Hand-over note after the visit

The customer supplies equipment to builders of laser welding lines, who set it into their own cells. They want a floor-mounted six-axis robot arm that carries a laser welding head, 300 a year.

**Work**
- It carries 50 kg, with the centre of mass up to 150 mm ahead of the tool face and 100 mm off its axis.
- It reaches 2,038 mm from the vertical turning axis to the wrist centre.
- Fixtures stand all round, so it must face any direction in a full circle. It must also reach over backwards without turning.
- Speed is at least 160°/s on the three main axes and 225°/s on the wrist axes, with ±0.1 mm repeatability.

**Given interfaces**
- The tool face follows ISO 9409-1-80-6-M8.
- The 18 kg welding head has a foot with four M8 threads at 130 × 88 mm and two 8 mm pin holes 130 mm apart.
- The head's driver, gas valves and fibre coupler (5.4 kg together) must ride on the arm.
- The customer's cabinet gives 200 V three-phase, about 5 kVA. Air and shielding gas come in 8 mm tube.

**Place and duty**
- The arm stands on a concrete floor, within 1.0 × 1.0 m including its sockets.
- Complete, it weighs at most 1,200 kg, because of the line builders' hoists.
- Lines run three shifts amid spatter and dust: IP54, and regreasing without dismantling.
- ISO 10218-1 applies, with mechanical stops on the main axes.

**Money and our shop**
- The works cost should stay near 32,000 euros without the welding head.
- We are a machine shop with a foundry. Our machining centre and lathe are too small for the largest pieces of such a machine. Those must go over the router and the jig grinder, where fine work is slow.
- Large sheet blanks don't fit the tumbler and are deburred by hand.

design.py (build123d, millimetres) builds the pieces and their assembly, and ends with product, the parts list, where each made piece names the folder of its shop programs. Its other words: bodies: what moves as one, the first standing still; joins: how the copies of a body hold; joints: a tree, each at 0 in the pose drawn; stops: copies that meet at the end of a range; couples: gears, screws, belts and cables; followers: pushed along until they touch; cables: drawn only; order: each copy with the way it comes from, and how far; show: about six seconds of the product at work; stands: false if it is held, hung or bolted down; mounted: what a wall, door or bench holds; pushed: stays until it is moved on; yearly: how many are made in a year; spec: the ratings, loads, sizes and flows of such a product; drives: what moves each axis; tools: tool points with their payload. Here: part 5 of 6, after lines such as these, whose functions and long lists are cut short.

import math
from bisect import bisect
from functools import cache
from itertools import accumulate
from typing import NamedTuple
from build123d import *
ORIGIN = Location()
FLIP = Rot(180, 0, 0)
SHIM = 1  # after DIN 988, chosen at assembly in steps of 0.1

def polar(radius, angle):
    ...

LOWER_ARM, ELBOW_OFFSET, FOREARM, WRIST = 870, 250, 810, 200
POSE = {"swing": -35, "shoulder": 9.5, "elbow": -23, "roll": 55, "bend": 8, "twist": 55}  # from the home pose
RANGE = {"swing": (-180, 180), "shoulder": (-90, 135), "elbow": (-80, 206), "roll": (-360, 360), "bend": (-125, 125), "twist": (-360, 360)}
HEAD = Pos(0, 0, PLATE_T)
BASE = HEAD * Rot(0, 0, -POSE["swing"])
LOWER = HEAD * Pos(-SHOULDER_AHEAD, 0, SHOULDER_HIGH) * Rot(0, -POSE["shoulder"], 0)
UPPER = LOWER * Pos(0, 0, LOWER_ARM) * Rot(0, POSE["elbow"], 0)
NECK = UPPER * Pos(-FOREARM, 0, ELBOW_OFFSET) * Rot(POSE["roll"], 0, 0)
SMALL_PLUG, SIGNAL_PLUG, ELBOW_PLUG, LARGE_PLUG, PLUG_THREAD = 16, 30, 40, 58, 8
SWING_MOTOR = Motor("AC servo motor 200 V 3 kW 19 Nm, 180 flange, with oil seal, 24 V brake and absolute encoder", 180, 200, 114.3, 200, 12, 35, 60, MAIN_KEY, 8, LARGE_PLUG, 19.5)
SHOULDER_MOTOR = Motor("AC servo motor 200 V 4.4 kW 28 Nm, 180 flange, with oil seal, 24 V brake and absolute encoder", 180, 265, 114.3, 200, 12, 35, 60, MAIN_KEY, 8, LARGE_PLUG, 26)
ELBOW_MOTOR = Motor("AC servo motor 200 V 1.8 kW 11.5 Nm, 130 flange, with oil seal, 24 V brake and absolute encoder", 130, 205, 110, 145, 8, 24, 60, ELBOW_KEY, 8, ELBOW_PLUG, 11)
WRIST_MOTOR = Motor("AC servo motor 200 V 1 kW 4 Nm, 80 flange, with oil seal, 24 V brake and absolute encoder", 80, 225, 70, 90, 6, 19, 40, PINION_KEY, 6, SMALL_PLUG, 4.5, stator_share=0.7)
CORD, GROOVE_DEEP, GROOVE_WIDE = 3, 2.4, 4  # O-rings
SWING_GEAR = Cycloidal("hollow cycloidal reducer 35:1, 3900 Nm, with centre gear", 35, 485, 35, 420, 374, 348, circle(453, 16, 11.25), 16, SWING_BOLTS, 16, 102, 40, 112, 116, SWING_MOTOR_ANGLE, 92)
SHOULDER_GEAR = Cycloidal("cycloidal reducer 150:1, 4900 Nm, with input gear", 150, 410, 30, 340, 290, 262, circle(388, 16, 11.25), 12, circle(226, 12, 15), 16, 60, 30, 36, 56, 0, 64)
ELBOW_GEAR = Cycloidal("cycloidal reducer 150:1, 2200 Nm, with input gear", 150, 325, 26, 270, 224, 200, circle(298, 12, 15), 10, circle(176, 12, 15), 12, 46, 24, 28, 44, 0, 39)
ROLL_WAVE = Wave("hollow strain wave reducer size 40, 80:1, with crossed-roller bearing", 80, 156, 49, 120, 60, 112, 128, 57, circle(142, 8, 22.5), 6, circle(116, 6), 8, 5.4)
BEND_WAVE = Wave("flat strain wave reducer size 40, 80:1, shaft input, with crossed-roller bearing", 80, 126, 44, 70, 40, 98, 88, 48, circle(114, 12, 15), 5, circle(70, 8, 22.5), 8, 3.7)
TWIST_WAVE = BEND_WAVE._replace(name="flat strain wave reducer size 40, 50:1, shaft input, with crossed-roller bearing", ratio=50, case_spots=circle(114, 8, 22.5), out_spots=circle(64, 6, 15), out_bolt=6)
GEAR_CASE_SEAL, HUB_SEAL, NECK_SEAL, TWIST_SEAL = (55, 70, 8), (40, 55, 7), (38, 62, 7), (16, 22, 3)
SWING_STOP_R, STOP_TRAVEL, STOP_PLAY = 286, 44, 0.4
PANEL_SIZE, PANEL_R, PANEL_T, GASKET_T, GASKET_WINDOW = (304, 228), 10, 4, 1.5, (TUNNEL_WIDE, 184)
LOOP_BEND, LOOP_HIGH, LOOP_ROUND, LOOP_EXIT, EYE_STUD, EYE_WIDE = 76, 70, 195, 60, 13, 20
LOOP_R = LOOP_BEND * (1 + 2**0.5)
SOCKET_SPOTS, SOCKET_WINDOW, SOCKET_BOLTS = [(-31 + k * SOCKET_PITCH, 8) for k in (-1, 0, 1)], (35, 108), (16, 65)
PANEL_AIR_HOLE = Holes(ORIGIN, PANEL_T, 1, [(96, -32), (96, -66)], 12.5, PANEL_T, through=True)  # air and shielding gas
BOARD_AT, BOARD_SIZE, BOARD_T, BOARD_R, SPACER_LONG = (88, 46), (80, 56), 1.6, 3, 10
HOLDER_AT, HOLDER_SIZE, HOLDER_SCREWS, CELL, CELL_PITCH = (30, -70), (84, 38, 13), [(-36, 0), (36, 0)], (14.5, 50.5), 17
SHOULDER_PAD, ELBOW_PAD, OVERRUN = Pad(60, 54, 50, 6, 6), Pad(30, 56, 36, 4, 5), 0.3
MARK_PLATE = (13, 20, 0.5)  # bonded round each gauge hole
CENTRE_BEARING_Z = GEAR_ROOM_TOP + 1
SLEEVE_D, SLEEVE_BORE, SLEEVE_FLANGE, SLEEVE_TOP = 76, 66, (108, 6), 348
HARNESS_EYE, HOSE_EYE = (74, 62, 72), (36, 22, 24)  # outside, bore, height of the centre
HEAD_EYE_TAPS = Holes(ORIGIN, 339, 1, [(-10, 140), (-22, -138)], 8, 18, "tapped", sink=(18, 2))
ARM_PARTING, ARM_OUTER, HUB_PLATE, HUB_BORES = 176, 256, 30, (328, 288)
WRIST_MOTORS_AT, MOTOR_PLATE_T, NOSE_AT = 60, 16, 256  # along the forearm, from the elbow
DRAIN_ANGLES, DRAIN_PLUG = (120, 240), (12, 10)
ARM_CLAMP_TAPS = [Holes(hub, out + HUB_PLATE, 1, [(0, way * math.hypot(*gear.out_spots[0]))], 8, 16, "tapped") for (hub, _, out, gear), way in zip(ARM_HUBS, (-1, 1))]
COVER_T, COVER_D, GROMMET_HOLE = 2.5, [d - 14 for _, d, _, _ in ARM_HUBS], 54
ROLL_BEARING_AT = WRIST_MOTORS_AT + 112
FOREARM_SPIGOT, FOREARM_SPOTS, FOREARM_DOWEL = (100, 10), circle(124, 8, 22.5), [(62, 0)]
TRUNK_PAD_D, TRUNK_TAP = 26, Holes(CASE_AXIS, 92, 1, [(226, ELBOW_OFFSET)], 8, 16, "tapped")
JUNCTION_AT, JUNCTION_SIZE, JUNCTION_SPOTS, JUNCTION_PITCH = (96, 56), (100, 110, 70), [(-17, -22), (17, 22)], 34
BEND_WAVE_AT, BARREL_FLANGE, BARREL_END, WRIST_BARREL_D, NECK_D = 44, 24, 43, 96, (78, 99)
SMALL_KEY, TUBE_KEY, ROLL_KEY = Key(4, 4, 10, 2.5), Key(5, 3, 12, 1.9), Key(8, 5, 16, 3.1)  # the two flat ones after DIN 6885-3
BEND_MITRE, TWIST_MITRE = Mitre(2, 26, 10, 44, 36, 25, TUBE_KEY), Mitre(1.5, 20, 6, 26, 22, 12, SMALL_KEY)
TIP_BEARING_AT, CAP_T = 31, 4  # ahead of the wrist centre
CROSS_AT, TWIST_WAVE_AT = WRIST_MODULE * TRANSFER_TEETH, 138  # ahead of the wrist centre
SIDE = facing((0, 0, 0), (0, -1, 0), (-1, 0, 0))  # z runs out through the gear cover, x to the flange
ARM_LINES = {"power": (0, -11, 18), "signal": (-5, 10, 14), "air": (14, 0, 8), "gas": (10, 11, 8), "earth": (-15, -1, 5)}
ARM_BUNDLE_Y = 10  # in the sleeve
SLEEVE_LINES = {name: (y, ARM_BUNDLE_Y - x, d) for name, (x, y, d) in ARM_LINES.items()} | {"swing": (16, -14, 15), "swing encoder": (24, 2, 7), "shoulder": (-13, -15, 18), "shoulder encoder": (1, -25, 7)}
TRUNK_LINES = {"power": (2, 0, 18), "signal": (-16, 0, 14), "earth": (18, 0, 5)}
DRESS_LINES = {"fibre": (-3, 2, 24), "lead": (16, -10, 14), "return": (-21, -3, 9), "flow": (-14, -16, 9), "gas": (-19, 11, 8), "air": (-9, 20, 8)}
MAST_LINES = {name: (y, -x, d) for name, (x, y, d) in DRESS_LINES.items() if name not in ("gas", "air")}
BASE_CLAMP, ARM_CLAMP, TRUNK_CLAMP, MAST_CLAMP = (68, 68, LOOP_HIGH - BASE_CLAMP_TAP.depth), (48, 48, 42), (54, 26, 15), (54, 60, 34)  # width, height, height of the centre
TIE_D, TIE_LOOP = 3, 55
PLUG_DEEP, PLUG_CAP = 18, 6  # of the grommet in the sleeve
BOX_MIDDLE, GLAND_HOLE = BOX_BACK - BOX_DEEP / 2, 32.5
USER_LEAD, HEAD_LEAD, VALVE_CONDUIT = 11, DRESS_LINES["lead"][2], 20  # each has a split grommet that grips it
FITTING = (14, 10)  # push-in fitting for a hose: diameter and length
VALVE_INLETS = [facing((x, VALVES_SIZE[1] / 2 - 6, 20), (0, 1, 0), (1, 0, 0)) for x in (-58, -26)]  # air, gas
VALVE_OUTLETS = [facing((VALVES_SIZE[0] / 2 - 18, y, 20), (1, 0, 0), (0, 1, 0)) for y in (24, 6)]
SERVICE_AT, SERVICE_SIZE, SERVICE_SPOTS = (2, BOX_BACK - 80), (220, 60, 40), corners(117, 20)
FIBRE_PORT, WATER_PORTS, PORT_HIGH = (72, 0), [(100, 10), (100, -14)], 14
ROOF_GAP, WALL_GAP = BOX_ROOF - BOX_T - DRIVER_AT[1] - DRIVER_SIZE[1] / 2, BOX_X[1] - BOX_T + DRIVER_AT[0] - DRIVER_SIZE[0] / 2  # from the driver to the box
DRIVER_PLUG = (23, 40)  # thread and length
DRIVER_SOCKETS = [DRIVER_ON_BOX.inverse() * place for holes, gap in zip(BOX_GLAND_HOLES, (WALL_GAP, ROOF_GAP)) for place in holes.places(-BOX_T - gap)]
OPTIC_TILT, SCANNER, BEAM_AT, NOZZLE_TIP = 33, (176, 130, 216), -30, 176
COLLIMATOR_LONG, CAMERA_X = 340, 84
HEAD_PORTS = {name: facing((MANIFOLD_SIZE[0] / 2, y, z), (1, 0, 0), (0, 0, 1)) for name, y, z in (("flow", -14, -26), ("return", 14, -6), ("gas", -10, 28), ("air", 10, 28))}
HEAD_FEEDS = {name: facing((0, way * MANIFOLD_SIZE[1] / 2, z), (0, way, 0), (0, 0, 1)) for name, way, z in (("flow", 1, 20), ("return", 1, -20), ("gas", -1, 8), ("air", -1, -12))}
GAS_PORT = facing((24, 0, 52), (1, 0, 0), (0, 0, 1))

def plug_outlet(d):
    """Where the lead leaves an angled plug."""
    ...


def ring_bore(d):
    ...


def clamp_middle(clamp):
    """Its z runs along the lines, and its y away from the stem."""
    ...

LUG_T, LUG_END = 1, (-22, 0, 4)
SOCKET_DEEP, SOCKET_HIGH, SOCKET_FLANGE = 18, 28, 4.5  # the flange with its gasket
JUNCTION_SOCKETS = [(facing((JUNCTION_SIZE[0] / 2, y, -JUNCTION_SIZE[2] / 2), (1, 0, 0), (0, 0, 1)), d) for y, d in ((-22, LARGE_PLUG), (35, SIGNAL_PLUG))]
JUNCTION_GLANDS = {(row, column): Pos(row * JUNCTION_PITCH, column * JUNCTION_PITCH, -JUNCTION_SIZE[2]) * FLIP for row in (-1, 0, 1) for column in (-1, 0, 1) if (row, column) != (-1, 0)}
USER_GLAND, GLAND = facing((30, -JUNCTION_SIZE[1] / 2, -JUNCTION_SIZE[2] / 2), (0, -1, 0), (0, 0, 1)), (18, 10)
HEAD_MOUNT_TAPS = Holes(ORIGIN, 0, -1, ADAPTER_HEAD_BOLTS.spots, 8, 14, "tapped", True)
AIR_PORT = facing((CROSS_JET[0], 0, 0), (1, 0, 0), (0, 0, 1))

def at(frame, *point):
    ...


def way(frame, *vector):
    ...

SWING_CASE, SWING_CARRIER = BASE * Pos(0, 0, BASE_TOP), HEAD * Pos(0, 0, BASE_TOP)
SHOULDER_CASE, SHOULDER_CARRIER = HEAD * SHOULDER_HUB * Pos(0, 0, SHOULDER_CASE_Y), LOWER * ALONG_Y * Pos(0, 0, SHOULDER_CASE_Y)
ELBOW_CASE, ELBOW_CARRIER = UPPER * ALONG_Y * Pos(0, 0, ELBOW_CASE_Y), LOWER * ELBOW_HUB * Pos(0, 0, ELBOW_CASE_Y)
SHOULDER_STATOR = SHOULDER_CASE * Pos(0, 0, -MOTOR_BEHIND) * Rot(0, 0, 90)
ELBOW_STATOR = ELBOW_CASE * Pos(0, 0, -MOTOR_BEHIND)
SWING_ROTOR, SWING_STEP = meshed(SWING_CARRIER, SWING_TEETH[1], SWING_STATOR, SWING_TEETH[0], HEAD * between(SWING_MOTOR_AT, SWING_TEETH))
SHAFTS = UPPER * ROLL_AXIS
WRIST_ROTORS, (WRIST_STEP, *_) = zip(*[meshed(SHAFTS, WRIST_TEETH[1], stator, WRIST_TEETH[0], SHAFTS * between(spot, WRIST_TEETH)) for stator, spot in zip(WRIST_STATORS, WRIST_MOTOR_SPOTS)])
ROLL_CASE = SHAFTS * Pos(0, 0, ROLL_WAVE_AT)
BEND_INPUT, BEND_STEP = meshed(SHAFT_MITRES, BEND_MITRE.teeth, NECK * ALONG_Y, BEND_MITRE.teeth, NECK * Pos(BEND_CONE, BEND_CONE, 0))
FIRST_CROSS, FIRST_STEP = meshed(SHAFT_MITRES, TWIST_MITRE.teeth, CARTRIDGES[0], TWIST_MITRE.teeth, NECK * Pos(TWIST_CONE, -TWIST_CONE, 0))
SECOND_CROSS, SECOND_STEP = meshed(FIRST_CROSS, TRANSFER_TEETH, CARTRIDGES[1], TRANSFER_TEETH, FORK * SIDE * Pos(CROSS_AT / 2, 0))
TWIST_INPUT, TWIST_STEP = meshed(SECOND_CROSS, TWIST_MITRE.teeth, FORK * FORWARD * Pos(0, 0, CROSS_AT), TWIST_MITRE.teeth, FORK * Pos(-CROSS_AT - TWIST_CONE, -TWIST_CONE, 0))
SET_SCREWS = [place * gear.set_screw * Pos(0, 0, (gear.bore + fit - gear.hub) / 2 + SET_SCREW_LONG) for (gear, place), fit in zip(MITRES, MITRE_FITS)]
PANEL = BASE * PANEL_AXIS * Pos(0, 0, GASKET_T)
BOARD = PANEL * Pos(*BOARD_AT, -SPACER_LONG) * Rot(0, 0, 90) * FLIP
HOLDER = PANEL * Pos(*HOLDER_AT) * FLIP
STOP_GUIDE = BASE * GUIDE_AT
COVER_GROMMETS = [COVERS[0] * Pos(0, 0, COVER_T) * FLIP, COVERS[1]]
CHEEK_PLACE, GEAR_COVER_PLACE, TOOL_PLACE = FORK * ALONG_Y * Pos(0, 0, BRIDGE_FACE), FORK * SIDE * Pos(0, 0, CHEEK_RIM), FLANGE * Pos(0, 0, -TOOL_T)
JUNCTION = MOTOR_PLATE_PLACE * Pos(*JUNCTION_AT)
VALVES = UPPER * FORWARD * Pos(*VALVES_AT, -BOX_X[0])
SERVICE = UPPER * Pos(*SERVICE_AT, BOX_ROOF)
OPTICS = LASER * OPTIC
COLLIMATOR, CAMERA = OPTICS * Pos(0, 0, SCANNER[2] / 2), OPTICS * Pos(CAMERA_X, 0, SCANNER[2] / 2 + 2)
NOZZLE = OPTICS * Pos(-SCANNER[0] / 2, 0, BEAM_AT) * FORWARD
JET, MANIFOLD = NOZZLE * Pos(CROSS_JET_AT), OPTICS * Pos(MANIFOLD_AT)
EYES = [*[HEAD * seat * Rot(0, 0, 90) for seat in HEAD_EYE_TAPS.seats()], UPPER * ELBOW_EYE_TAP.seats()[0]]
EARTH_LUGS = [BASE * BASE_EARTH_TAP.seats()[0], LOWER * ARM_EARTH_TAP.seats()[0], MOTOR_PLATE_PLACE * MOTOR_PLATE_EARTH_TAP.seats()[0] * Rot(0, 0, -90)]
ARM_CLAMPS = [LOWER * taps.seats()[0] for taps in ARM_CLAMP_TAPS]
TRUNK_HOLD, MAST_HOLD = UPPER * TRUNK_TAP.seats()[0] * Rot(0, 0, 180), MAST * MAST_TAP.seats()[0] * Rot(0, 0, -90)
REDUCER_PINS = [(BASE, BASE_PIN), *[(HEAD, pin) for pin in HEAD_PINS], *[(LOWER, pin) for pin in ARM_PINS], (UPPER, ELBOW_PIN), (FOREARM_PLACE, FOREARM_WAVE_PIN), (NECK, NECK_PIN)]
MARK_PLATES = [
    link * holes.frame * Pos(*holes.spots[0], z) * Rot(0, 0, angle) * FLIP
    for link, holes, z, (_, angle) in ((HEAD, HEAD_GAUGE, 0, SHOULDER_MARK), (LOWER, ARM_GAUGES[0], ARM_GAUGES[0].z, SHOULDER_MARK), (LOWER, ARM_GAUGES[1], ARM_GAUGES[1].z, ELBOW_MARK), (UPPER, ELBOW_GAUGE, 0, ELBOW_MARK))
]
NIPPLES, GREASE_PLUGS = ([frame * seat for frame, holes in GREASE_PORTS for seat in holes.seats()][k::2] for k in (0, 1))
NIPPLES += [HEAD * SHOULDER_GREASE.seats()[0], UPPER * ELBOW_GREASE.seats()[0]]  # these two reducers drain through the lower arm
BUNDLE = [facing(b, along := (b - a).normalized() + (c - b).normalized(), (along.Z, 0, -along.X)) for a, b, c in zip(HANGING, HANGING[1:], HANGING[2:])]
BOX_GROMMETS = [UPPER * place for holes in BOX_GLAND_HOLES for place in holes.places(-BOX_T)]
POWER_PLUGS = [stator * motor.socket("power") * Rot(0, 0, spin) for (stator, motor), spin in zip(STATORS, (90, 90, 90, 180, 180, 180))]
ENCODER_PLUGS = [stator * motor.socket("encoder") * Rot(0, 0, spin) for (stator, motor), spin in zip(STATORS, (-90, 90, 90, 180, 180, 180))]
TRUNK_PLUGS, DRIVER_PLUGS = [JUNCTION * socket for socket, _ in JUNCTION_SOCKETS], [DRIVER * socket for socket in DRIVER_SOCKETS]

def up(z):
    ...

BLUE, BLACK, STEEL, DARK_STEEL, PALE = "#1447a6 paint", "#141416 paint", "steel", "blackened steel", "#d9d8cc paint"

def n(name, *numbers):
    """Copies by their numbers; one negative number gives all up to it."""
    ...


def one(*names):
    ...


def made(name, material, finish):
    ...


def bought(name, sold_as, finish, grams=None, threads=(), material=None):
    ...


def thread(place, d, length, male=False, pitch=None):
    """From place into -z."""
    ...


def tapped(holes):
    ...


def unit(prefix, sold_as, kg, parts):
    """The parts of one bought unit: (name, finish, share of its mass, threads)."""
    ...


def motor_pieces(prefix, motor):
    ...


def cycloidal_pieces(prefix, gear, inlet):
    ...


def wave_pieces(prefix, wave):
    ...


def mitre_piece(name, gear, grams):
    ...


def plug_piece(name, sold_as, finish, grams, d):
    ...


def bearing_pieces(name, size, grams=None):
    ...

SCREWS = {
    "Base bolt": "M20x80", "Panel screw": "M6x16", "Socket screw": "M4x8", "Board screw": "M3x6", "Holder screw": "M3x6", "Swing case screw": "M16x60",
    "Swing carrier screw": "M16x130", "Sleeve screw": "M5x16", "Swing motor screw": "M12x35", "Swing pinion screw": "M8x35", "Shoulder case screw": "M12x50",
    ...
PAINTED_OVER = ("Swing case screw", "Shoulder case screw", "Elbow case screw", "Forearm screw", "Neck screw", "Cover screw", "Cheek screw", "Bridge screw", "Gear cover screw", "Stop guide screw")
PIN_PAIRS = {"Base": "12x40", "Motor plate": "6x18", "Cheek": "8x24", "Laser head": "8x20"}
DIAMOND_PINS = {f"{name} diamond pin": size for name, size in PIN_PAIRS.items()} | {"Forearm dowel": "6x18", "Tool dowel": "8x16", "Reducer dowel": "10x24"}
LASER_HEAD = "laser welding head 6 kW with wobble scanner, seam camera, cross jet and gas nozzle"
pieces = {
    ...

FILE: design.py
    **made("Lid gasket", "foam", "black rubber"), **made("Stop guide", "steel C45", BLUE), **made("Stop pin", "steel C45", DARK_STEEL), **made("Hose mast", "aluminium 6061-T6", "aluminium"),
    **made("Box foot", "aluminium 6061-T6", "aluminium"),

    **motor_pieces("Swing", SWING_MOTOR), **motor_pieces("Shoulder", SHOULDER_MOTOR), **motor_pieces("Elbow", ELBOW_MOTOR), **motor_pieces("Wrist", WRIST_MOTOR),
    **cycloidal_pieces("Swing", SWING_GEAR, ("Centre gear", STEEL, 0.09)), **cycloidal_pieces("Shoulder", SHOULDER_GEAR, ("Shoulder input gear", STEEL, 0.014)), **cycloidal_pieces("Elbow", ELBOW_GEAR, ("Elbow input gear", STEEL, 0.012)),
    **unit("Swing", SWING_GEAR.name, SWING_GEAR.kg, [("tail seal", "black rubber", 0.001)]), **wave_pieces("Roll", ROLL_WAVE), **wave_pieces("Bend", BEND_WAVE), **wave_pieces("Twist", TWIST_WAVE),
    **mitre_piece("Bend mitre gear", BEND_MITRE, 135), **mitre_piece("Twist mitre gear", TWIST_MITRE, 40), **bought("Mitre set screw", "ISO4026 M4x5", DARK_STEEL),
    **bought("Bend circlip", "circlip DIN 471 30 x 1.5", DARK_STEEL, material="spring steel"), **bought("Cross circlip", "circlip DIN 471 12 x 1", DARK_STEEL, material="spring steel"),
    **{k: v for name, size in (("Tip", "471 10 x 1"), ("Neck", "472 62 x 2"), ("Cap", "472 26 x 1.2"), ("Nose", "472 68 x 2.5"), ("Gear", "472 55 x 2")) for k, v in bought(f"{name} circlip", f"circlip DIN {size}", DARK_STEEL, material="spring steel").items()},
    **bought("Roll snap ring", "snap ring (circlip without lugs) SW 45 x 1.5", DARK_STEEL, material="spring steel"),
    **{k: v for name, size in (("Gear case", GEAR_CASE_SEAL), ("Hub", HUB_SEAL), ("Neck", NECK_SEAL), ("Twist", TWIST_SEAL)) for k, v in bought(f"{name} seal", "radial shaft seal {} x {} x {}, FKM".format(*size), "black rubber", material="rubber FKM").items()},
    **{k: v for name, size in (("Bend", "25 x 35"), ("Twist", "12 x 18"), ("Bearing", "50 x 62")) for k, v in bought(f"{name} shim", f"shim washer DIN 988 {size} x {SHIM}", STEEL, material="steel C45").items()},
    **{k: v for name, d in (("Forearm", 8), ("Neck", 8), ("Cheek", 8), ("Bridge", 10)) for k, v in bought(f"{name} washer", f"ISO7089 M{d}", BLUE).items()},
    **unit("Roll", ROLL_WAVE.name, ROLL_WAVE.kg, [("lip seal", "black rubber", 0.003)]), **bearing_pieces("Twist spindle bearing", "6802"),
    **bearing_pieces("Centre bearing", "6818", 280), **bearing_pieces("Roll tube bearing", "6909", 130), **bearing_pieces("Bend rear bearing", "6006", 116), **bearing_pieces("Bend front bearing", "6206", 200),
    **bearing_pieces("Support bearing", "6908", 112), **bearing_pieces("Twist rear bearing", "6001"), **bearing_pieces("Twist front bearing", "6000"), **bearing_pieces("Cross bearing", "6001"),
    **{k: v for name, size in SCREWS.items() for k, v in bought(name, f"ISO4762 {size}", BLUE if name in PAINTED_OVER else "zinc steel").items()},
    "Anchor bolt": {"bought": "ISO4017 M16x30", "finish": "zinc steel", "hosted": True},
    **{k: v for name, size in PIN_PAIRS.items() for k, v in bought(f"{name} dowel", f"ISO2338 {size}", STEEL).items()},
    **{k: v for name, size in DIAMOND_PINS.items() for k, v in bought(name, f"diamond locating pin {size}, hardened and ground, shank p6", STEEL, material="bearing steel 100Cr6").items()},
    **{k: v for name, key in (("Roll key", ROLL_KEY), ("Cross key", SMALL_KEY), *((f"{axis} {what}", key) for axis, key in (("Bend", TUBE_KEY), ("Twist", SMALL_KEY)) for what in ("key", "spindle key", "input key"))) for k, v in bought(name, f"parallel key DIN 6885 A {key.width} x {key.height} x {key.length}", STEEL, material="steel C45").items()},
    **{k: v for name, d in (("Swing", SWING_GEAR.spigot), ("Shoulder", SHOULDER_GEAR.spigot), ("Elbow", ELBOW_GEAR.spigot), ("Sleeve", SLEEVE_D), ("Forearm", FOREARM_SPIGOT[0])) for k, v in bought(f"{name} O-ring", f"ORING {ring_bore(d)}x{CORD}", "black rubber", material="rubber NBR").items()},
    **bought("Base bolt sleeve", "hardened bolt sleeve 38 x 21 x 24", "zinc steel", 148), **bought("Swing pinion washer", "shaft end washer 42 x 9 x 6, 300 HV", DARK_STEEL, 62), **bought("Wrist pinion washer", "shaft end washer 28 x 6.6 x 4, 300 HV", DARK_STEEL, 18),
    **bought("Sealing cap", "sealing cap 26 x 4, NBR on steel", "black rubber", 4), **bought("Grease nipple", "grease nipple DIN 71412 A M6", "zinc steel", 4, [thread(ORIGIN, 6, 5.5, True)]),
    **bought("Grease plug", "hexagon socket sealing plug M6", "zinc steel", 1, [thread(ORIGIN, 6, 6, True)]), **bought("Earth lug", "serrated earth ring terminal M6, 6 mm2", "brass", 2),
    **{k: v for name, pad, grams in (("Shoulder", SHOULDER_PAD, 310), ("Elbow", ELBOW_PAD, 105)) for k, v in bought(f"{name} stop pad", f"stop buffer {pad.long} x {pad.wide} x {pad.thick}, urethane 55 Shore D bonded to a {pad.plate} mm steel plate", "#3c3c40 plastic", grams).items()},
    **bought("Zero-mark plate", "self-adhesive index plate {} x {} x {}".format(*MARK_PLATE), "stainless steel", material="stainless steel 304"),
    **bought("Drain plug", "hexagon socket sealing plug M12", "zinc steel", 7, [thread(ORIGIN, *DRAIN_PLUG, True)]),
    **bought("Harness eye", "hinged cable ring 62 on M8 stem", "black plastic", 120, [thread(ORIGIN, 8, EYE_STUD, True)]), **bought("Hose eye", "cable ring 22 on M8 stem", "black plastic", 35, [thread(ORIGIN, 8, EYE_STUD, True)]),
    **{k: v for name, lines, grams in (("Base", SLEEVE_LINES, 150), ("Harness", ARM_LINES, 90), ("Trunk", TRUNK_LINES, 50), ("Mast", MAST_LINES, 110)) for k, v in bought(f"{name} clamp", f"split cable clamp for {len(lines)} lines, rubber-lined, on M8 stem", "black plastic", grams, [thread(ORIGIN, 8, EYE_STUD, True)]).items()},
    **{k: v for name, d, lines in (("Cover", GROMMET_HOLE, ARM_LINES), ("Sleeve", SLEEVE_BORE, SLEEVE_LINES)) for k, v in bought(f"{name} grommet", f"split rubber grommet {d} for {len(lines)} lines", "black rubber", material="rubber NBR").items()},
    **bought("Clinch nut", "CLINCH M4", "zinc steel"), **bought("Large clinch nut", "CLINCH M6", "zinc steel"), **bought("Shelf washer", "ISO7089 M8", "zinc steel"),
    **{k: v for name, d in (("Rear", USER_LEAD), ("Lead", HEAD_LEAD), ("Conduit", VALVE_CONDUIT)) for k, v in bought(f"{name} grommet", f"rubber grommet {GLAND_HOLE} x {d}", "black rubber", material="rubber NBR").items()},
    **bought("Service block", "water-cooled fibre coupler 6 kW with interlock contact and two water couplings", "aluminium", 2200),
    **bought("Base socket", "keyed modular bulkhead socket size 24 B with two locking levers, 500 V 125 A, with 40 A and brake contacts", "#8d9094 paint", 450),
    **bought("Signal socket", "keyed modular bulkhead socket size 24 B with two locking levers, 250 V 10 A, 72 poles and Ethernet", "#8d9094 paint", 330), **bought("Air inlet", "bulkhead push-in air fitting M12 for 8 mm tube", "brass", 40, [thread(ORIGIN, 12, 15, True)]),
    **bought("Air inlet nut", "ISO4035 M12", "brass"),
    **bought("Board spacer", "hexagon spacer M3 x 10, male and female", "brass", 2, [thread(ORIGIN, 3, PANEL_T, True), thread(up(SPACER_LONG), 3, 7)]),
    **bought("Cell holder", "holder for two AA cells, separate leads", "black plastic", 16), **bought("Encoder cell", "primary lithium cell ER14505 3.6 V, AA size", "#7a2a8c plastic", 18),
    **bought("Junction block", "potted harness junction block, 500 V 46 A, with a keyed 24-pole power socket, a keyed 41-pole signal socket and nine leads", "black plastic", 1050, [thread(socket * up(PLUG_THREAD), d, PLUG_THREAD, True, 1) for socket, d in JUNCTION_SOCKETS]),
    **bought("Scanner driver", "scanner and seam-camera driver 24 V 60 W, with Ethernet and two valve outputs", "aluminium", 1800, [thread(socket * up(PLUG_THREAD), DRIVER_PLUG[0], PLUG_THREAD, True, 1) for socket in DRIVER_SOCKETS]),
    **bought("Gas valves", "two-circuit manifold with regulator and two solenoid valves 24 V 4 W, for shielding gas and cross-jet air", BLACK, 1400),
    **plug_piece("Main power plug", "keyed angled motor plug M58, 6 poles, 630 V 150 A", BLACK, 620, LARGE_PLUG),
    **plug_piece("Elbow power plug", "keyed angled motor plug M40, 6 poles, 630 V 75 A", BLACK, 280, ELBOW_PLUG),
    **plug_piece("Trunk plug", "keyed angled multipole power plug M58, 500 V, 24 poles: 4 of 46 A, 12 of 23 A and 8 of 13 A", BLACK, 540, LARGE_PLUG),
    **plug_piece("Wrist power plug", "keyed angled motor plug, 6 poles, 250 V 20 A", "zinc steel", 35, SMALL_PLUG),
    **plug_piece("Encoder plug", "keyed angled encoder plug, 10 poles", BLACK, 30, SMALL_PLUG),
    **plug_piece("Signal plug", "keyed angled signal plug, 41 poles", BLACK, 110, SIGNAL_PLUG),
    **plug_piece("Driver plug", "keyed straight plug M23, 17 poles", "zinc steel", 60, DRIVER_PLUG[0]),
    **unit("", LASER_HEAD, 18, [("Laser head bracket", BLACK, 0.14, tapped(HEAD_MOUNT_TAPS)), ("Laser scanner", "#5d574c paint", 0.5), ("Laser collimator", "#232326 paint", 0.2), ("Seam camera", BLACK, 0.11), ("Laser nozzle", "#b9b49c paint", 0.03)]),
    **unit("", LASER_HEAD, 18, [("Cross jet", "aluminium", 0.004), ("Head manifold", BLACK, 0.016)]),
}


def motor_fixed(prefix, k=1):
    return [*(f"{prefix} motor {part}-{k}" for part in ("frame", "stator", "brake", "encoder", "oil seal")), *n(f"{prefix} motor bearing", 2 * k - 1, 2 * k)]


def motor_whole(prefix, k=1):
    return motor_fixed(prefix, k) + n(f"{prefix} motor rotor", k)


def case_side(prefix):
    return [*one(f"{prefix} reducer case", f"{prefix} lip seal"), *n(f"{prefix} main bearing", -2)]


def carrier_side(prefix):
    return [f"{prefix} carrier-1", *n(f"{prefix} cycloid disc", -2), *n(f"{prefix} crank", -3)]


def wave_whole(prefix):
    return one(f"{prefix} reducer case", f"{prefix} flexspline", f"{prefix} wave generator")


def pin_pair(name):
    return one(f"{name} dowel", f"{name} diamond pin")


def rings(name, k=1):
    return [f"{name} inner-{k}", f"{name} outer-{k}"]


LASER_PARTS = one("Laser head bracket", "Laser scanner", "Laser collimator", "Seam camera", "Laser nozzle", "Cross jet", "Head manifold")
GROMMETS = [*n("Rear grommet", -2), *one("Lead grommet", "Conduit grommet")]
WRIST_AXES = ("roll", "bend", "twist")

bodies = {
    "base": one("Floor plate", "Base", "Swing tail seal", "Base clamp"),
    "stop pin": one("Stop pin"),
    "head": [
        *one("Turning head", "Cable sleeve", "Centre bearing outer", "Shoulder O-ring"), *carrier_side("Swing"), *case_side("Shoulder"), *motor_fixed("Swing"), *motor_fixed("Shoulder"), *n("Swing carrier screw", -9), *n("Sleeve O-ring", -2),
        *n("Sleeve screw", -4), *n("Swing motor screw", -4), *n("Shoulder motor screw", -4), *n("Shoulder case screw", -16), *n("Main power plug", 1, 2), *n("Encoder plug", 1, 2), *n("Harness eye", -2), *n("Grease nipple", 1, 7),
        *n("Reducer dowel", 2, 3), "Sleeve grommet-1", *n("Shoulder stop pad", -2), *n("Shoulder pad screw", -4), "Zero-mark plate-1",
    ],
    "lower arm": [
        *one("Lower arm", "Shoulder cover", "Elbow cover"), *carrier_side("Shoulder"), *carrier_side("Elbow"), *n("Shoulder carrier screw", -12), *n("Elbow carrier screw", -12), *n("Cover screw", -12), *n("Cover grommet", -2), "Earth lug-2", "Earth screw-2",
        *n("Elbow stop pad", -2), *n("Elbow pad screw", -4), *n("Drain plug", -2), *n("Reducer dowel", 4, 5), *n("Harness clamp", -2), *n("Zero-mark plate", 2, 3),
    ],
    "upper arm": [
        *one("Elbow housing", "Elbow O-ring", "Motor plate", "Forearm", "Forearm O-ring", "Forearm dowel", "Roll reducer case", "Roll tube bearing outer", "Twist rear bearing outer", "Box shelf", "Elbow box", "Box lid", "Scanner driver", "Junction block", "Hose eye", "Gas valves"),
        *case_side("Elbow"), *motor_fixed("Elbow"), *[copy for k in (1, 2, 3) for copy in motor_fixed("Wrist", k)], *n("Elbow case screw", -12), *n("Elbow motor screw", -4), *pin_pair("Motor plate"), *n("Motor plate screw", -5),
        *n("Wrist motor screw", -12), *n("Forearm screw", -8), *n("Roll case screw", -8), *n("Shelf screw", -4), *n("Driver screw", -4), *n("Lid screw", -4), *n("Lip screw", -2), *n("Junction screw", -2), *n("Valve screw", -4),
        *GROMMETS, *n("Clinch nut", -18), *n("Large clinch nut", -6), *n("Box foot", -2), *n("Foot screw", -4), *n("Stay screw", -2), *n("Shelf washer", -4), "Service block-1", *n("Service screw", -4),
        *one("Elbow power plug", "Trunk plug"), *n("Wrist power plug", -3), *n("Encoder plug", 3, 4, 5, 6), *n("Driver plug", -4), *n("Grease nipple", 2, 4, 8), *n("Grease plug", 2, 4), *n("Forearm washer", -8),
        *one("Signal plug", "Roll lip seal", "Lid gasket", "Trunk clamp", "Hose mast", "Mast clamp"), *n("Mast screw", -2), *n("Reducer dowel", 6, 7), "Earth lug-3", "Earth screw-3", *one("Gear case seal", "Nose circlip"), "Zero-mark plate-4",
    ],
    "neck": [
        *one("Wrist neck", "Roll flexspline", "Bearing spacer", "Bearing shim", "Neck circlip", "Cap circlip", "Twist front bearing outer", "Sealing cap", "Bend reducer case", "Cartridge", "Support bearing inner", "Neck seal"), "Reducer dowel-8",
        *n("Neck screw", -6), *n("Bend case screw", -12), *n("Cartridge screw", -4), *n("Cross bearing outer", 1, 2), *n("Bend front bearing outer", -2), *n("Neck washer", -6), "Grease nipple-5", "Grease plug-5",
    ],
    "fork": [
        *one("Wrist body", "Wrist cheek", "Gear cover", "Bend flexspline", "Support bearing outer", "Twist reducer case"), "Hub seal-2", *n("Cartridge", 2), *n("Cartridge screw", 5, 6, 7, 8), *n("Cross bearing outer", 3, 4),
        *pin_pair("Cheek"), *n("Cheek screw", -8), *n("Cheek washer", -8), *n("Bridge screw", -4), *n("Bridge washer", -4), *n("Gear cover screw", -6), *n("Twist case screw", -8), *n("Grease nipple", 3, 6), *n("Grease plug", 3, 6),
    ],
    "flange": [*one("Tool flange", "Twist flexspline", "Tool dowel", "Head adapter"), *LASER_PARTS, *n("Tool flange screw", -6), *n("Adapter screw", -6), *n("Laser head screw", -4), *pin_pair("Laser head")],
    "centre gear": one("Centre gear", "Centre bearing inner"),
    "swing rotor": one("Swing motor rotor", "Swing pinion", "Swing pinion washer", "Swing pinion screw"),
    "shoulder rotor": one("Shoulder motor rotor", "Shoulder input gear", "Input gear screw"),
    "elbow rotor": [*one("Elbow motor rotor", "Elbow input gear"), "Input gear screw-2"],
    **{f"{axis} rotor": [f"Wrist motor rotor-{k}", f"Wrist pinion washer-{k}", *one(f"{axis.title()} pinion", f"{axis.title()} pinion screw")] for k, axis in enumerate(WRIST_AXES, 1)},
    "roll input": one("Roll wave generator"),
    "roll tube": [*one("Roll tube", "Roll gear", "Roll tube bearing inner", "Bend rear bearing outer", "Roll snap ring", "Gear circlip", "Hub seal"), *n("Roll key", -2)],
    "bend tube": [*one("Bend tube", "Bend gear", "Bend rear bearing inner", "Bend circlip", "Bend coupling", "Bend spindle", "Bend shim", "Bend mitre gear", "Twist spindle bearing outer"), *n("Bend front bearing inner", -2), *n("Bend key", -2), *n("Bend spindle key", -2), *n("Twist seal", -2), "Mitre set screw-1"],
    "twist shaft": [
        *one("Twist shaft", "Twist gear", "Twist rear bearing inner", "Twist coupling", "Twist spindle", "Twist spindle bearing inner", "Twist shim", "Twist mitre gear", "Twist front bearing inner", "Tip circlip"),
        *n("Twist key", -2), *n("Twist spindle key", -2), "Mitre set screw-3",
    ],
    "bend input": ["Bend wave generator-1", "Bend mitre gear-2", "Bend shim-2", "Bend input key-1", "Mitre set screw-2"],
    **{f"{which} cross shaft": [f"Cross shaft-{k}", f"Transfer gear-{k}", f"Cross circlip-{k}", f"Twist mitre gear-{k + 1}", f"Twist shim-{k + 1}", f"Mitre set screw-{k + 3}", *n("Cross key", 2 * k - 1, 2 * k), *n("Cross bearing inner", 2 * k - 1, 2 * k)] for k, which in ((1, "first"), (2, "second"))},
    "twist input": ["Twist wave generator-1", "Twist mitre gear-4", "Twist shim-4", "Twist input key-1", "Mitre set screw-6"],
}

# Gears sit in light transition fits, the overhung roll gear with 0.03 of interference: keys carry their torque, and shoulders, circlips or set screws hold them along the shaft.
# The mitre gears on the two wrist reducers slide on by hand, so that no pressing force passes a flexspline.
# Dowels, clinch nuts and the sealing cap are drawn at nominal size, without their oversize
PRESSED = {
    "Floor plate-1": pin_pair("Base"), "Centre gear-1": one("Centre bearing inner"), "Base-1": one("Reducer dowel"), "Turning head-1": n("Reducer dowel", 2, 3), "Lower arm-1": n("Reducer dowel", 4, 5),
    "Elbow housing-1": [*pin_pair("Motor plate"), *one("Forearm dowel", "Roll tube bearing outer", "Gear case seal"), "Reducer dowel-6"], "Forearm-1": ["Reducer dowel-7"], "Motor plate-1": one("Twist rear bearing outer"),
    "Roll tube-1": one("Roll gear", "Roll tube bearing inner"), "Roll gear-1": one("Bend rear bearing outer", "Hub seal"),
    "Bend tube-1": one("Bend gear", "Bend rear bearing inner", "Twist seal"), "Bend spindle-1": [*one("Bend coupling", "Bend mitre gear", "Twist spindle bearing outer"), *n("Bend front bearing inner", -2), "Twist seal-2"],
    "Twist shaft-1": one("Twist gear", "Twist rear bearing inner"), "Twist spindle-1": one("Twist coupling", "Twist mitre gear", "Twist front bearing inner"),
    "Wrist neck-1": [*one("Twist front bearing outer", "Sealing cap", "Neck seal"), "Reducer dowel-8"],
    "Cartridge-1": [*n("Cross bearing outer", 1, 2), "Support bearing inner-1"], "Cartridge-2": n("Cross bearing outer", 3, 4),
    **{f"Cross shaft-{k}": [f"Transfer gear-{k}", f"Twist mitre gear-{k + 1}", *n("Cross bearing inner", 2 * k - 1, 2 * k)] for k in (1, 2)},
    "Wrist body-1": [*pin_pair("Cheek"), "Support bearing outer-1", "Hub seal-2"], "Tool flange-1": one("Tool dowel"), "Head adapter-1": pin_pair("Laser head"),
    "Elbow box-1": [*n("Clinch nut", -16), *n("Large clinch nut", -6)], "Box shelf-1": n("Clinch nut", 17, 18), "Cable sleeve-1": one("Sleeve grommet"),
}
GLUED = {"Box lid-1": one("Lid gasket"), "Turning head-1": n("Zero-mark plate", 1), "Lower arm-1": n("Zero-mark plate", 2, 3), "Elbow housing-1": n("Zero-mark plate", 4)}
SNAPPED = {
    "Bend tube-1": one("Bend circlip"), "Twist spindle-1": one("Tip circlip"), "Wrist neck-1": one("Neck circlip", "Cap circlip"), **{f"Cross shaft-{k}": n("Cross circlip", k) for k in (1, 2)},
    "Elbow housing-1": one("Nose circlip"), "Roll tube-1": one("Roll snap ring"), "Roll gear-1": one("Gear circlip"), "Cell holder-1": n("Encoder cell", -2), "Shoulder cover-1": n("Cover grommet", 1), "Elbow cover-1": n("Cover grommet", 2), "Elbow box-1": GROMMETS,
}


def hinge(name, on, moves, frame):
    limits = {"range": [end - POSE[name] for end in RANGE[name]]} if name in RANGE else {}
    return {"name": name, "type": "hinge", "on": on, "moves": moves, "at": at(frame), "axis": way(frame), **limits}


joints = [
    hinge("swing", "base", "head", SWING_CARRIER), hinge("shoulder", "head", "lower arm", SHOULDER_CASE * FLIP), hinge("elbow", "lower arm", "upper arm", ELBOW_CASE),
    hinge("roll", "upper arm", "neck", ROLL_CASE * up(ROLL_WAVE.length) * FLIP), hinge("bend", "neck", "fork", NECK * SIDE), hinge("twist", "fork", "flange", TOOL_PLACE),
    *[hinge(name, on, name, frame) for name, on, frame in (
        ("centre gear", "head", HEAD * up(CENTRE_BEARING_Z)), ("swing rotor", "head", SWING_ROTOR), ("shoulder rotor", "head", SHOULDER_STATOR), ("elbow rotor", "upper arm", ELBOW_STATOR),
        *[(f"{axis} rotor", "upper arm", rotor) for axis, rotor in zip(WRIST_AXES, WRIST_ROTORS)], ("roll tube", "upper arm", SHAFTS * up(ROLL_BEARING_AT)), ("roll input", "upper arm", ROLL_CASE),
        ("bend tube", "neck", SHAFTS * up(FOREARM - BEND_MITRE.mounting)), ("twist shaft", "neck", SHAFTS * up(FOREARM + TIP_BEARING_AT)), ("bend input", "neck", BEND_INPUT * up(BEND_WAVE_AT)),
        ("first cross shaft", "neck", FIRST_CROSS * up(BARREL_END)), ("second cross shaft", "fork", SECOND_CROSS * up(BARREL_END)), ("twist input", "fork", TWIST_INPUT * up(TWIST_WAVE_AT - CROSS_AT)),
    )],
    {"name": "stop pin", "type": "slide", "on": "base", "moves": "stop pin", "at": at(STOP_GUIDE), "axis": way(STOP_GUIDE, 0, 1, 0), "range": [-STOP_TRAVEL, STOP_TRAVEL]},
]


def couple(follows, drive, ratio, follower, driver, **more):
    return {"follows": follows, "drive": drive, "ratio": ratio, "between": [follower, driver], **more}


# The wrist's shafts are concentric: the controller adds the roll to the bend and twist motors, and the bend to the twist motor.
couples = [
    couple("centre gear", "swing", SWING_GEAR.ratio, "Centre gear-1", "Swing crank-1", unit=True), couple("swing rotor", "centre gear", SWING_STEP, "Swing pinion-1", "Centre gear-1"),
    couple("shoulder rotor", "shoulder", -SHOULDER_GEAR.ratio, "Shoulder input gear-1", "Shoulder crank-1", unit=True), couple("elbow rotor", "elbow", -ELBOW_GEAR.ratio, "Elbow input gear-1", "Elbow crank-1", unit=True),
    couple("roll input", "roll", ROLL_WAVE.ratio, "Roll wave generator-1", "Roll flexspline-1", unit=True), couple("roll tube", "roll input", 1, "Roll key-2", "Roll wave generator-1"),
    couple("roll rotor", "roll tube", WRIST_STEP, "Roll pinion-1", "Roll gear-1"),
    couple("bend input", "bend", BEND_WAVE.ratio, "Bend wave generator-1", "Bend flexspline-1", unit=True), couple("bend tube", "bend input", -BEND_STEP, "Bend mitre gear-1", "Bend mitre gear-2"),
    couple("bend rotor", "bend tube", WRIST_STEP, "Bend pinion-1", "Bend gear-1"),
    couple("twist input", "twist", -TWIST_WAVE.ratio, "Twist wave generator-1", "Twist flexspline-1", unit=True), couple("second cross shaft", "twist input", TWIST_STEP, "Twist mitre gear-3", "Twist mitre gear-4"),
    couple("first cross shaft", "second cross shaft", SECOND_STEP, "Transfer gear-1", "Transfer gear-2"), couple("twist shaft", "first cross shaft", -FIRST_STEP, "Twist mitre gear-1", "Twist mitre gear-2"),
    couple("twist rotor", "twist shaft", WRIST_STEP, "Twist pinion-1", "Twist gear-1"),
]

# Motor torque x ratio x efficiency (0.8; 0.65 in the wrist's trains), and no more than the reducer bears.
# The twist motor turns with the roll as well as with the bend
drives = [
    {"joint": joint, "by": [f"{motor} motor stator-{k}", f"{motor} motor rotor-{k}"], "rated": rated, "peak": peak, "speed": speed, "brake": True, **({"with": also} if also else {})}
    for joint, motor, k, rated, peak, speed, also in (
        ("swing", "Swing", 1, 2100, 5300, 180, None), ("shoulder", "Shoulder", 1, 3360, 8500, 178, None), ("elbow", "Elbow", 1, 1380, 3450, 178, None),
        ("roll", "Wrist", 1, 245, 670, 250, None), ("bend", "Wrist", 2, 230, 365, 250, "roll"), ("twist", "Wrist", 3, 150, 280, 360, "bend"),
    )
]


def marks(body, frame, *points):
    return [(body, (frame * Pos(*point)).position) for point in points]


def leaving(body, frame, point, direction, run):
    """A lead's end, and the corner run further on."""
    return marks(body, frame, point, Vector(point) + Vector(direction) * run)


def from_plug(body, plug, d, run):
    return leaving(body, plug, plug_outlet(d), (1, 0, 0), run)


def beside(path, offset):
    """The corners of a cable that lies offset from the middle of a bundle, and keeps its side through every bend."""
    points, offset = [point for _, point in path], Vector(offset)
    ways = [(b - a).normalized() for a, b in zip(points, points[1:])]
    out = [points[0] + offset]
    for corner, before, after in zip(points[1:], ways, ways[1:]):
        mitre = (before + after).normalized()
        out.append(corner + offset - before * (offset.dot(mitre) / before.dot(mitre)))
        offset -= mitre * (2 * offset.dot(mitre))
    return [(body, point) for (body, _), point in zip(path, [*out, points[-1] + offset])]


def listed(d, finish, through):
    return {"d": d, "finish": finish, "through": [[body, [round(v, 2) for v in point], [round(v, 4) for v in along]] for body, point, along in through]}


def rounded(path, radius):
    """Along the corners of path, each rounded as far as its legs allow."""
    points = [point for _, point in path]
    ways = [(b - a).normalized() for a, b in zip(points, points[1:])]
    wanted = [0, *(radius * math.tan(math.radians(a.get_angle(b)) / 2) for a, b in zip(ways, ways[1:])), 0]
    share = [min(1, (b - a).length / (u + v + 1e-9)) for a, b, u, v in zip(points, points[1:], wanted, wanted[1:])]
    through = [(path[0][0], points[0], ways[0])]
    for k in range(1, len(path) - 1):
        back = wanted[k] * min(share[k - 1], share[k])
        for point, along in ((points[k] - ways[k - 1] * back, ways[k - 1]), (points[k] + ways[k] * back, ways[k])):
            if (point - through[-1][1]).length > 2 and (point - points[-1]).length > 2:
                through.append((path[k][0], point, along))
    return [*through, (path[-1][0], points[-1], ways[-1])]


def cable(d, path, finish="black rubber", radius=None):
    return listed(d, finish, rounded(path, radius or 4.5 * d))


EYE_Z = HEAD_EYE_TAPS.z - HEAD_EYE_TAPS.sink[1] + HARNESS_EYE[2]
NEAR_EYE = HEAD_EYE_TAPS.spots[1]
LOOP_Y, ELBOW_LOOP_Y, UNDER_NOSE, HARNESS_R = 340, 460, (-TRUNK_TAP.spots[0][0], 136), 60  # the elbow twists its loop by 170 degrees a metre
HOSE_EYE_AT, EARTH = (UPPER.inverse() * EYES[2] * up(HOSE_EYE[2])).position, "#7fa62c rubber"


def held(body, frame, line, half=EYE_WIDE / 2):
    """Straight through a clamp, a ring or a grommet."""
    return marks(body, frame, *[(*line[:2], z) for z in (-half, half)])


def from_socket(k, height):
    return PANEL * Pos(SOCKET_SPOTS[k][0], height, PANEL_T - SOCKET_DEEP)


def bent(frame, bend):
    """The frame further back along a bundle; bend: radius, angle, and the side that it turns to."""
    radius, angle, side = bend
    pivot = Rot(0, 0, side) * Pos(radius, 0)
    return frame * pivot * Rot(0, -angle, 0) * pivot.inverse()


LOOP_BENDS = [(LOOP_BEND, 90, 90), *[(LOOP_BEND, 135 / 2, 180)] * 2, *[(LOOP_R, LOOP_ROUND / 3, 180)] * 3, (LOOP_BEND, LOOP_EXIT, 0)]
BASE_LOOP = list(accumulate(LOOP_BENDS, bent, initial=BASE * up(LOOP_HIGH + LOOP_BEND)))[::-1]


# Between panel and clamp the lines pass each other: each runs straight for so far at the panel's end and at the clamp's
FAN_OUT = {"swing": (54, 62), "swing encoder": (52, 42), "shoulder": (36, 60), "shoulder encoder": (26, 110), "power": (68, 44), "signal": (56, 66), "earth": (114, 34), "air": (86, 30), "gas": (42, 38)}


def harness(name, port, onward, finish="black rubber"):
    """From the panel through the clamp in the base, round the loop, and up the sleeve to its grommet."""
    line = x, y, d = SLEEVE_LINES[name]
    to_clamp = [*leaving("base", port, (0, 0, 0), (0, 0, -1), FAN_OUT[name][0]), *leaving("base", BASE_LOOP[0], (x, y, -EYE_WIDE), (0, 0, -1), FAN_OUT[name][1])[::-1]]
    from_sleeve = [*marks("head", HEAD, (x, y, SLEEVE_TOP - PLUG_DEEP), (x, y, SLEEVE_TOP + PLUG_CAP)), *onward]
    return listed(d, finish, [*rounded(to_clamp, 3.3 * d), *(station("base", frame, line) for frame in BASE_LOOP), *rounded(from_sleeve, HARNESS_R)])


def over_the_arm(name):
    """A free loop to the shoulder cover, two clamps in the lower arm, and a free loop from the elbow cover."""
    line = ARM_LINES[name]
    to_shoulder = [*marks("head", HEAD, (0, ARM_BUNDLE_Y, SLEEVE_TOP), (0, ARM_BUNDLE_Y, EYE_Z), (0, LOOP_Y, EYE_Z)), *marks("lower arm", LOWER, (0, LOOP_Y, 0), (0, ARM_OUTER, 0))]
    from_elbow = [*marks("lower arm", LOWER, (0, ARM_OUTER, LOWER_ARM), (0, ELBOW_LOOP_Y, LOWER_ARM)), *upper(*[(UNDER_NOSE[0], y, UNDER_NOSE[1]) for y in (ELBOW_LOOP_Y, 200)])]
    out = [held("lower arm", clamp * clamp_middle(ARM_CLAMP), line) for clamp in ARM_CLAMPS]
    covers = [
        marks("lower arm", grommet * up(COVER_T / 2), *[(*line[:2], sense * (y - ARM_OUTER - COVER_T / 2)) for y in (taps.z + ARM_CLAMP[2] + line[1], ARM_OUTER - 4, ARM_OUTER + 7, LOOP_Y)][::sense])
        for grommet, taps, sense in zip(COVER_GROMMETS, ARM_CLAMP_TAPS, (-1, 1))
    ]
    first, last = beside(to_shoulder, (line[1], -line[0], 0)), beside(from_elbow, way(COVER_GROMMETS[1], *line[:2], 0))
    return [*first[1:-1], *covers[0][1:], *out[0], *out[1], *covers[1][:-1], *last[1:]]


def up_the_nose(name, top):
    """Through the clamp on the elbow housing's far side, up to the height of top."""
    x, y = UNDER_NOSE[0] + TRUNK_LINES[name][0], TRUNK_TAP.z + TRUNK_CLAMP[2]
    _, aside, high = (UPPER.inverse() * Pos(top[0][1])).position
    low = (UPPER.inverse() * Pos(over_the_arm(name)[-1][1])).position.Z
    return [*over_the_arm(name)[:-1], *upper((x, y, low)), *held("upper arm", TRUNK_HOLD * clamp_middle(TRUNK_CLAMP), TRUNK_LINES[name]), *upper((x, y, ELBOW_OFFSET + 34), (x, aside, high)), *top]


def supply_tube(name, k):
    """From its inlet on the base, through the hose eye, and up behind the box to its valve."""
    x, z, inlet = HOSE_EYE_AT.X + (-4, 4)[k], HOSE_EYE_AT.Z + (3, -3)[k], VALVES * VALVE_INLETS[k]
    return harness(name, PANEL * Pos(*PANEL_AIR_HOLE.spots[k], PANEL_T - 16), [*over_the_arm(name), *upper((UNDER_NOSE[0] - 42, 125, z + 10 - 6 * k), (x, 46, z), (x, 20, z), (x, 0, z), (x, -98, z), (x - 26, -98 + 12 * k, 260)), *leaving("upper arm", inlet, (0, 0, FITTING[1]), (0, 0, 1), 30 + 12 * k)[::-1]])


def pigtail(d, gland, plug, size, reach, *between):
    """From the junction block back to x = reach, and round to a motor's plug."""
    start = leaving("upper arm", JUNCTION * JUNCTION_GLANDS[gland], (0, 0, GLAND[1]), (0, 0, 1), reach + WRIST_MOTORS_AT - JUNCTION_SIZE[2] - GLAND[1])
    run = 55 if between else reach - (UPPER.inverse() * plug * Pos(plug_outlet(size))).position.X
    return cable(d, [*start, *upper(*between), *from_plug("upper arm", plug, size, run)[::-1]])


def into_box(k, run):
    return marks("upper arm", BOX_GROMMETS[k], (0, 0, run), (0, 0, 0))


def upper(*points):
    return marks("upper arm", UPPER, *points)


def hanging(*points):
    return marks("flange", ORIGIN, *points)


def from_fitting(body, port):
    return leaving(body, port, (0, 0, FITTING[1]), (0, 0, 1), 20)

def into_port(spot):
    return leaving("upper arm", SERVICE, (*spot, SERVICE_SIZE[2] + PORT_HIGH), (0, 0, 1), 20)[::-1]


def station(body, frame, line, z=0):
    return body, (frame * Pos(*line[:2], z)).position, frame.z_axis.direction


def bundle(name, count=len(BUNDLE)):
    """One line's way up the hanging bundle."""
    return [station("upper arm" if k else "fork", frame, DRESS_LINES[name]) for k, frame in enumerate(BUNDLE[:count])]


def over_the_mast(name, end):
    """Up the bundle, through the mast's clamp, and down a quarter circle to the box."""
    clamped = [station("upper arm", MAST_HOLD * clamp_middle(MAST_CLAMP), MAST_LINES[name], z) for z in (-EYE_WIDE / 2, EYE_WIDE / 2)]
    return [*bundle(name), *clamped, *end]


def hose(d, path, finish="black rubber", before=0, beyond=0):
    """Hangs in a smooth curve through path, and runs on straight by before and beyond; the second point and the last but one only give the ends their direction."""
    kept = [path[0], *path[2:-2], path[-1]]
    ways = [path[1][1] - path[0][1], *(b[2] if b[2:] else (b[1] - a[1]).normalized() + (c[1] - b[1]).normalized() for a, b, c in zip(kept, kept[1:], kept[2:])), path[-1][1] - path[-2][1]]
    through = [(body, point, along.normalized()) for (body, point, *_), along in zip(kept, ways)]
    head, tail = ([(body, point + along * run, along)] if run else [] for (body, point, along), run in ((through[0], -before), (through[-1], beyond)))
    return listed(d, finish, [*head, *through, *tail])


def gas_hose(name, k, *loop):
    return hose(8, [*from_fitting("flange", MANIFOLD * HEAD_PORTS[name]), *hanging(*loop), *bundle(name, 3), *upper((-352, -146 - 14 * k, 640), (-280, -142 - 16 * k, 640), (-236, -146 - 18 * k, 570)), *from_fitting("upper arm", VALVES * VALVE_OUTLETS[k])[::-1]])


def tie(frame):
    return listed(TIE_D, "black plastic", [("upper arm", at(frame, *polar(TIE_LOOP / 2, angle)), way(frame, *polar(1, angle + 90))) for angle in range(0, 361, 90)])


def head_tube(name, end, *between):
    return hose(6, [*from_fitting("flange", MANIFOLD * HEAD_FEEDS[name]), *marks("flange", OPTICS, *between), *end[::-1]])


# Supply rails, all from the controller cabinet through the three sockets on the base:
#   200 V three-phase from six servo drives, behind the two-channel stop circuit, which drops the drives' contactors and the brake rail and blocks the laser:
#     socket 1, 125 A contacts, 150 A plugs: swing 29 A rated, 73 A peak, 4 x 6 mm2; shoulder 43 A, 109 A, 4 x 10 mm2.
#     socket 2, power trunk, trunk plug and junction block: elbow 18 A, 44 A, 4 x 4 mm2, on 125 A contacts and a 75 A plug;
#     roll, bend and twist 6 A, 18 A, 4 x 1 mm2 each, on 40 A contacts and 20 A plugs.
#     The trunk plug's 24 poles: the elbow's phases and earth on 4 of 46 A, the wrist motors' on 12 of 23 A, four brake pairs on 8 of 13 A.
#   24 V, 4 A for the six brakes (sockets 1 and 2): one switched pair in each motor's power lead.
#   5 V, 1 A and serial data for the six absolute encoders (signal socket): 5 V pair, data pair and battery pair in each encoder lead.
#   3.6 V, 0.2 mA encoder back-up: two lithium cells, each with its fuse and blocking diode on the battery board, and fed into the signal socket.
#   Signal socket, signal trunk and user cable carry to the scanner driver in the elbow box:
#     24 V, 3 A for the driver, which feeds the head's scanner and seam camera and the two gas valves;
#     real-time Ethernet, two shielded pairs: seam and gap from the camera to the controller, and wobble, trigger and valve commands back;
#     the fibre's two-channel interlock loop, which passes through the driver to the coupler and ends in the stop circuit.
#   Protective earth (sockets 1 and 2): a core in each motor's power lead, and leads of their own to screws inside the base, in the lower arm and on the motor plate.
# Breakers and fuses of these rails are in the cabinet. Air and shielding gas each have an inlet, a tube, a valve and a hose: air to the cross jet, gas to the nozzle.
# Cabinet, laser source and chiller are left out with their leads. With the hoses on the head, the controller keeps roll and twist within their slack.
# Swing and shoulder have leads of their own. One power trunk and one signal trunk serve the four upper motors from the junction block.
# All are torsion cables with spatter-proof jackets.
cables = [
    harness("swing", from_socket(0, 12), [*marks("head", HEAD, (*SLEEVE_LINES["swing"][:2], 470), (16, 212, 470)), *from_plug("head", POWER_PLUGS[0], LARGE_PLUG, 66)[::-1]]),
    harness("swing encoder", from_socket(2, -46), [*marks("head", HEAD, (*SLEEVE_LINES["swing encoder"][:2], 420), (80, -62, 440)), *from_plug("head", ENCODER_PLUGS[0], SMALL_PLUG, 96)[::-1]]),
    harness("shoulder", from_socket(0, -38), [*marks("head", HEAD, (*SLEEVE_LINES["shoulder"][:2], EYE_Z + 4), (NEAR_EYE[0] - 6, -230, EYE_Z + 4)), *from_plug("head", POWER_PLUGS[1], LARGE_PLUG, 60)[::-1]]),
    harness("shoulder encoder", from_socket(2, 0), [*marks("head", HEAD, (*SLEEVE_LINES["shoulder encoder"][:2], EYE_Z + 4), (NEAR_EYE[0] + 10, -246, EYE_Z + 4), (-150, -222, 520)), *from_plug("head", ENCODER_PLUGS[1], SMALL_PLUG, 60)[::-1]]),
    harness("power", from_socket(1, 22), up_the_nose("power", from_plug("upper arm", TRUNK_PLUGS[0], LARGE_PLUG, 0)[:1])),
    harness("signal", from_socket(2, 26), up_the_nose("signal", from_plug("upper arm", TRUNK_PLUGS[1], SIGNAL_PLUG, 0)[:1])),
    harness("earth", from_socket(1, 38), up_the_nose("earth", leaving("upper arm", EARTH_LUGS[2], LUG_END, (-1, 0, 0), 30)[::-1]), EARTH),
    supply_tube("air", 0), supply_tube("gas", 1),
    pigtail(7, (1, 1), POWER_PLUGS[3], SMALL_PLUG, 126), pigtail(6, (0, 1), ENCODER_PLUGS[3], SMALL_PLUG, 202),
    pigtail(7, (1, -1), POWER_PLUGS[4], SMALL_PLUG, 128), pigtail(6, (1, 0), ENCODER_PLUGS[4], SMALL_PLUG, 208),
    pigtail(7, (-1, -1), POWER_PLUGS[5], SMALL_PLUG, 217), pigtail(6, (-1, 1), ENCODER_PLUGS[5], SMALL_PLUG, 203),
    pigtail(12, (0, -1), POWER_PLUGS[2], ELBOW_PLUG, 250, (250, -90, 190)), pigtail(6, (0, 0), ENCODER_PLUGS[2], SMALL_PLUG, 275, (275, -100, 170), (150, -175, 90)),
    cable(4, [*leaving("base", EARTH_LUGS[0], LUG_END, (-1, 0, 0), 20), *leaving("base", from_socket(0, 32), (0, 0, 0), (0, 0, -1), 60)[::-1]], EARTH),
    cable(4, [*leaving("lower arm", EARTH_LUGS[1], LUG_END, (-1, 0, 0), 80), *marks("lower arm", ARM_CLAMPS[1] * clamp_middle(ARM_CLAMP), *[(*ARM_LINES["earth"][:2], z) for z in (30, 10)])], EARTH),
    cable(3, [*leaving("base", HOLDER, (CELL[1] / 2 + 2, 0, HOLDER_SIZE[2]), (0, 0, 1), 24), *leaving("base", BOARD, (-14, 12, BOARD_T), (0, 0, 1), 25)[::-1]], "red rubber", 12),
    cable(5, [*leaving("base", BOARD, (0, 16, BOARD_T), (0, 0, 1), 24), *leaving("base", from_socket(2, 46), (0, 0, 0), (0, 0, -1), 22)[::-1]]),
    # The user cable hangs round the elbow motor, and its spare length is coiled behind the box.
    hose(USER_LEAD, [
        *leaving("upper arm", JUNCTION * USER_GLAND, (0, 0, GLAND[1]), (0, 0, 1), 20), *upper((-32, -62, 374), (-34, -97, 325), (-34, -98, 220), (-43, -190, 120), (-68, -255, 11), (-35, -262, -74), (39, -262, -127), (136, -258, -117), (221, -240, -42), (263, -220, 67)),
        *upper((285, -205, 190), (290, -205, 290), (225, -215, 330), (172, -220, 270), (215, -215, 190), (300, -190, 200), (312, -180, 300)), *into_box(0, 80),
    ], beyond=WALL_GAP - DRIVER_PLUG[1]),
    # The fibre's interlock lead.
    hose(USER_LEAD, [*into_box(1, 30)[::-1], *upper((260, -165, 385), (290, -150, 280), (235, -150, 195), (175, -150, 250), (230, -140, 340), (255, -135, 440), (205, -170, 522)), *leaving("upper arm", SERVICE, (SERVICE_SIZE[0] / 2, 0, 28), (1, 0, 0), 20)[::-1]], before=WALL_GAP - DRIVER_PLUG[1]),
    # The leads of both solenoids lie in one conduit.
    hose(VALVE_CONDUIT, [
        *leaving("upper arm", VALVES, (0, -42, 20), (0, -1, 0), 20), *upper((-214, -296, 420), (-142, -330, 440), (-72, -313, 496), (-45, -303, 590), (-104, -251, 660), (-162, -185, 596)), *into_box(3, 20),
    ], beyond=ROOF_GAP - DRIVER_PLUG[1]),
    # Fibre conduit, scanner and camera lead, and cooling water out and back hang from the mast in a wide loop to the head; gas and air are tied to them.
    hose(24, [*leaving("flange", COLLIMATOR, (0, 0, COLLIMATOR_LONG), (0, 0, 1), 20), *hanging((-2002, 32, 1285), (-2016, -56, 1325), (-1915, -171, 1341), (-1788, -192, 1395), (-1610, -143, 1362), (-1460, -169, 1348)), *over_the_mast("fibre", into_port(FIBRE_PORT))]),
    hose(HEAD_LEAD, [
        *leaving("flange", CAMERA, (0, 0, 264), (0, 0, 1), 20), *hanging((-1909, 66, 1365), (-1974, 33, 1437), (-1921, -3, 1488), (-1851, -17, 1410), (-1934, -34, 1310), (-1975, -70, 1220), (-1940, -130, 1150), (-1809, -170, 1133), (-1617, -190, 1179), (-1453, -220, 1298)),
        *over_the_mast("lead", into_box(2, 20)),
    ], "#e3d62b rubber", beyond=ROOF_GAP - DRIVER_PLUG[1]),
    hose(9, [*from_fitting("flange", MANIFOLD * HEAD_PORTS["return"]), *hanging((-1700, 10, 1395), (-1600, -90, 1388), (-1479, -150, 1401)), *over_the_mast("return", into_port(WATER_PORTS[0]))], "#b8322c rubber"),
    hose(9, [*from_fitting("flange", MANIFOLD * HEAD_PORTS["flow"]), *hanging((-1680, -30, 1372), (-1590, -100, 1362), (-1470, -165, 1372)), *over_the_mast("flow", into_port(WATER_PORTS[1]))], "#1b4f86 rubber"),
    gas_hose("air", 0, (-1750, 30, 1420), (-1620, -40, 1385), (-1470, -120, 1360)), gas_hose("gas", 1, (-1760, 0, 1420), (-1640, -55, 1405), (-1475, -135, 1385)),
    *map(tie, BUNDLE[1:]),
    # On the head: gas to the nozzle, air to the cross jet, and water through collimator and scanner.
    head_tube("gas", from_fitting("flange", NOZZLE * GAS_PORT), (80, -78, 330), (-10, -62, 270), (-90, -30, 170), (-136, -4, 80)),
    head_tube("air", from_fitting("flange", JET * AIR_PORT), (84, -76, 308), (0, -60, 252), (-70, -34, 170)),
    head_tube("flow", leaving("flange", COLLIMATOR, (0, 48, 250), (0, 1, 0), 20), (62, 92, 356)),
    head_tube("return", leaving("flange", OPTICS, (40, SCANNER[1] / 2, 70), (0, 1, 0), 20), (110, 76, 280), (56, 100, 112)),
    hose(7, [*leaving("flange", COLLIMATOR, (-35, 0, 160), (-1, 0, 0), 20), *hanging((-1765, -10, 1085), (-1660, -88, 1046), (-1591, -133, 1062), (-1600, -113, 1118)), *leaving("flange", OPTICS, (-40, -SCANNER[1] / 2, 70), (0, -1, 0), 20)[::-1]], "white rubber"),
]


def put(copies, frame=None, direction=(0, 0, 1), travel=60, **more):
    copies = [copies] if isinstance(copies, str) else copies
    return {"put": copies, **({"from": way(frame, *direction), "travel": travel} if frame is not None else {}), **more}


def group(name, *group_steps):
    return {"group": name, "steps": list(group_steps)}


def set_screw(k):
    return put(f"Mitre set screw-{k}", SET_SCREWS[k - 1], travel=25)


def from_the_side(name, frame, spots, lift):
    """Screws that are brought in sideways above their holes."""
    return [put(f"{name}-{k}", path=[way(frame, 0, 0, lift), way(frame, 2 * x, 2 * y, 0)]) for k, (x, y) in enumerate(spots, 1)]


def grease_ports(k):
    return [f"Grease nipple-{k}", f"Grease plug-{k}"]


def each_port(k):
    return [put(copy, places[k - 1], travel=20) for copy, places in zip(grease_ports(k), (NIPPLES, GREASE_PLUGS))]


def reducer_dowel(k):
    frame, holes = REDUCER_PINS[k - 1]
    return put(f"Reducer dowel-{k}", frame * holes.places()[0], travel=20)


def mark_plate(k):
    return put(f"Zero-mark plate-{k}", MARK_PLATES[k - 1], travel=10)


def stop_pads(joint, link, seats):
    return [step for k, seat in enumerate(seats, 1) for step in (put(f"{joint} stop pad-{k}", link * seat, travel=20), put(n(f"{joint} pad screw", 2 * k - 1, 2 * k), link * seat, travel=65))]


def clinched(*patterns, after=0, name="Clinch nut"):
    firsts = accumulate((len(holes.spots) for holes in patterns), initial=after + 1)
    return [put(n(name, *range(first, first + len(holes.spots))), UPPER * holes.places()[0], BACK, 10) for holes, first in zip(patterns, firsts)]


def opened(copies):
    return put(copies, in_place="opened")


BACK, SIDEWAYS = (0, 0, -1), (1, 0, 0)


def pinion_on(prefix, k, name, rotor, washer):
    """A motor with its pinion, built aside."""
    return group(f"{name.lower()} motor", put(motor_whole(prefix, k)), put(f"{name} pinion-1", rotor), put(washer, rotor, travel=10), put(f"{name} pinion screw-1", rotor, travel=70))


def input_gear_on(prefix, stator, k):
    return group(f"{prefix.lower()} motor", put(motor_whole(prefix)), put(f"{prefix} input gear-1", stator, travel=70), put(f"Input gear screw-{k}", stator, travel=100))
